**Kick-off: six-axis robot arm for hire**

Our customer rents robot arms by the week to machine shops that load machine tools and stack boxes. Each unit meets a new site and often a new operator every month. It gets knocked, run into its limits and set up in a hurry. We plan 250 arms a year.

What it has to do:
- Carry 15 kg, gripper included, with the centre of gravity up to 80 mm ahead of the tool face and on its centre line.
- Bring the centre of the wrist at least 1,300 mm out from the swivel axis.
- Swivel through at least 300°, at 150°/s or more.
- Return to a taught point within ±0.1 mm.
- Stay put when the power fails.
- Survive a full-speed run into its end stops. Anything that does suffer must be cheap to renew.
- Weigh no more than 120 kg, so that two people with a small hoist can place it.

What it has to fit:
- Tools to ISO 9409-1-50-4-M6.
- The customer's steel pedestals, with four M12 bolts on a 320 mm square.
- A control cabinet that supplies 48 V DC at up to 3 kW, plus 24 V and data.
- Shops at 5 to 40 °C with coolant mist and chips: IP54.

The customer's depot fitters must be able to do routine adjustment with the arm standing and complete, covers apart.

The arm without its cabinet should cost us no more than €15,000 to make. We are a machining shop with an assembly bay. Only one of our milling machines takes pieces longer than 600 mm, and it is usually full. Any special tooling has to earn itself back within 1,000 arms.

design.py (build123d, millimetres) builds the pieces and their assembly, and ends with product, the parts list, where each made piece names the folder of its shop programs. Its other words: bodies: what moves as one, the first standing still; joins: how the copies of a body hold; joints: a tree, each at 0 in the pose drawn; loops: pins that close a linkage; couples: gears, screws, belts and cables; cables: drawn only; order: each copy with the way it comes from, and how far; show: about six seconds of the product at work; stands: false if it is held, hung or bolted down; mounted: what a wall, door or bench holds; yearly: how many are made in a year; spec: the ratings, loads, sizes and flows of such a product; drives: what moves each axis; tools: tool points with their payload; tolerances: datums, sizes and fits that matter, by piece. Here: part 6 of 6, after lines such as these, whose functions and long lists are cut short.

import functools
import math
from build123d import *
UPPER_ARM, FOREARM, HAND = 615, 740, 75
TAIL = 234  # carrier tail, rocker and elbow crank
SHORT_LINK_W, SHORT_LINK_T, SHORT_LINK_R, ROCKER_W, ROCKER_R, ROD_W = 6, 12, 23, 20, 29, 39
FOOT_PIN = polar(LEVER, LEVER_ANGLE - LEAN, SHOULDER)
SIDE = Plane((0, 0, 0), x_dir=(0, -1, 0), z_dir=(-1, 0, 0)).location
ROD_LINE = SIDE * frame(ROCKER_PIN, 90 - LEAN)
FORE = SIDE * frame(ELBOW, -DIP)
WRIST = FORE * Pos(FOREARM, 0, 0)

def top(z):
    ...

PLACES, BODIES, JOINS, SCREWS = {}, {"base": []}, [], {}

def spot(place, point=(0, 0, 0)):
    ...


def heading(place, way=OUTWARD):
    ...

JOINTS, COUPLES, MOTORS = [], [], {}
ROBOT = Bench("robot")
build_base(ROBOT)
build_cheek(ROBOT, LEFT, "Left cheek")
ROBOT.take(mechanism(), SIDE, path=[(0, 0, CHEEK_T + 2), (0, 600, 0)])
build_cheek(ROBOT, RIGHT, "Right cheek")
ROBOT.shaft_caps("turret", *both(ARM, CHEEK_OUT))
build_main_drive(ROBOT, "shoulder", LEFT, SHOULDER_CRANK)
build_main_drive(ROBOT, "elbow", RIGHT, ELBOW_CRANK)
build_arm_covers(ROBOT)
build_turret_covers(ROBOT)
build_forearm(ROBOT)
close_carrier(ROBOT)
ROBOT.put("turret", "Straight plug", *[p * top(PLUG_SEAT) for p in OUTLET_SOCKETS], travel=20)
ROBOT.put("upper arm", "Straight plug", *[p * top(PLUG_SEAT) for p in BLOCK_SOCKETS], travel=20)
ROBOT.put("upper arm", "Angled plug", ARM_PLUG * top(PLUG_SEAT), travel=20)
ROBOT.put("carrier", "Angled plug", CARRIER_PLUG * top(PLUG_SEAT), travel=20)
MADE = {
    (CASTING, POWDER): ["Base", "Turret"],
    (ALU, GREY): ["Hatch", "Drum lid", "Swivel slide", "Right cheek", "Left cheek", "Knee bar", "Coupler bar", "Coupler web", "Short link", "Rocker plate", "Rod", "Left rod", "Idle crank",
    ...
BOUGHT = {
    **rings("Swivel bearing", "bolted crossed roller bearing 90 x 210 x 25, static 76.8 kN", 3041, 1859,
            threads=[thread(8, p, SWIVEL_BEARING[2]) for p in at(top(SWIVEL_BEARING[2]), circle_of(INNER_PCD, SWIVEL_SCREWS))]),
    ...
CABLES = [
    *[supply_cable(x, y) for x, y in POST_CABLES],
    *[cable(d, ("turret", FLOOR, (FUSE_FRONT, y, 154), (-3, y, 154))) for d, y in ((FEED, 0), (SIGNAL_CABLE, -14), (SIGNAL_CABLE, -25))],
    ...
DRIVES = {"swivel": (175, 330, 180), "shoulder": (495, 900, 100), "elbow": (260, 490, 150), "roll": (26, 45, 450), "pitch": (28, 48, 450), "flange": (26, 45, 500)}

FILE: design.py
product = {
    "name": "Six-axis industrial robot arm",
    "yearly": 250,
    "pieces": {**{name: {"folder": name.lower().replace(" ", "_"), "material": material, "finish": finish} for (material, finish), names in MADE.items() for name in names}, **BOUGHT},
    "bodies": BODIES,
    "joins": JOINS,
    "joints": JOINTS,
    "loops": [{"between": pair, "at": spot(place), "axis": heading(SIDE)} for pair, place in (
        (["coupler", "upper arm"], SIDE * Pos(*FOOT_PIN)), (["rods", "carrier"], FORE * Pos(-TAIL, 0)),
        (["right link", "rocker"], ROD_LINE * top(SHORT_LINK_W + SHORT_LINK_T / 2)), (["left link", "rocker"], ROD_LINE * top(-SHORT_LINK_W - SHORT_LINK_T / 2)))],
    "couples": COUPLES,
    "drives": [{"joint": axis, "by": MOTORS[axis]["by"], "rated": rated, "peak": peak, "speed": speed, "brake": True} for axis, (rated, peak, speed) in DRIVES.items()],
    "tools": [{"on": "Tool flange-1", "at": spot(WRIST, (HAND, 0, 0)), "payload_kg": 15}],
    "cables": CABLES,
    "order": ROBOT.steps,
    "show": [{"move": {"swivel": -50, "shoulder": 42, "elbow": -8, "pitch": -54, "flange": 0}, "seconds": 1.3},
             {"move": {"shoulder": -15, "elbow": 25, "pitch": -87, "flange": 120}, "seconds": 1.0},
             {"move": {"swivel": 125, "roll": 90, "pitch": -30, "flange": -90}, "seconds": 1.6},
             {"move": {"shoulder": 45, "elbow": 28, "roll": 0, "pitch": 0, "flange": -180}, "seconds": 1.0},
             {"move": {"swivel": 0, "shoulder": 0, "elbow": 0, "flange": 0}, "seconds": 1.4}],
    # These dowel holes come off the machines at size; once the pieces are screwed together, a reamer is run through them again
    "tolerances": {"together": [["Turret", "Right cheek"], ["Turret", "Left cheek"], ["Turret", "Stop cradle"],
                                ["Fork root", "Right prong"], ["Fork root", "Left prong"], ["Coupler web", "Coupler bar"], ["Coupler web", "Knee bar"]]},
    "stands": False,
    "mounted": ["Base-1"],
    # Wrist covers, arm cap, plug block, socket plate, outlet, floor strip and the machined faces of housings are bedded in a bead of sealant, which is no piece here
    "spec": {"grams": 99000, "volts": 48, "watts": 3000, "ip": 54, "celsius": [5, 40], "mates": [["Tool flange-1", "PCD 50"]]},
}
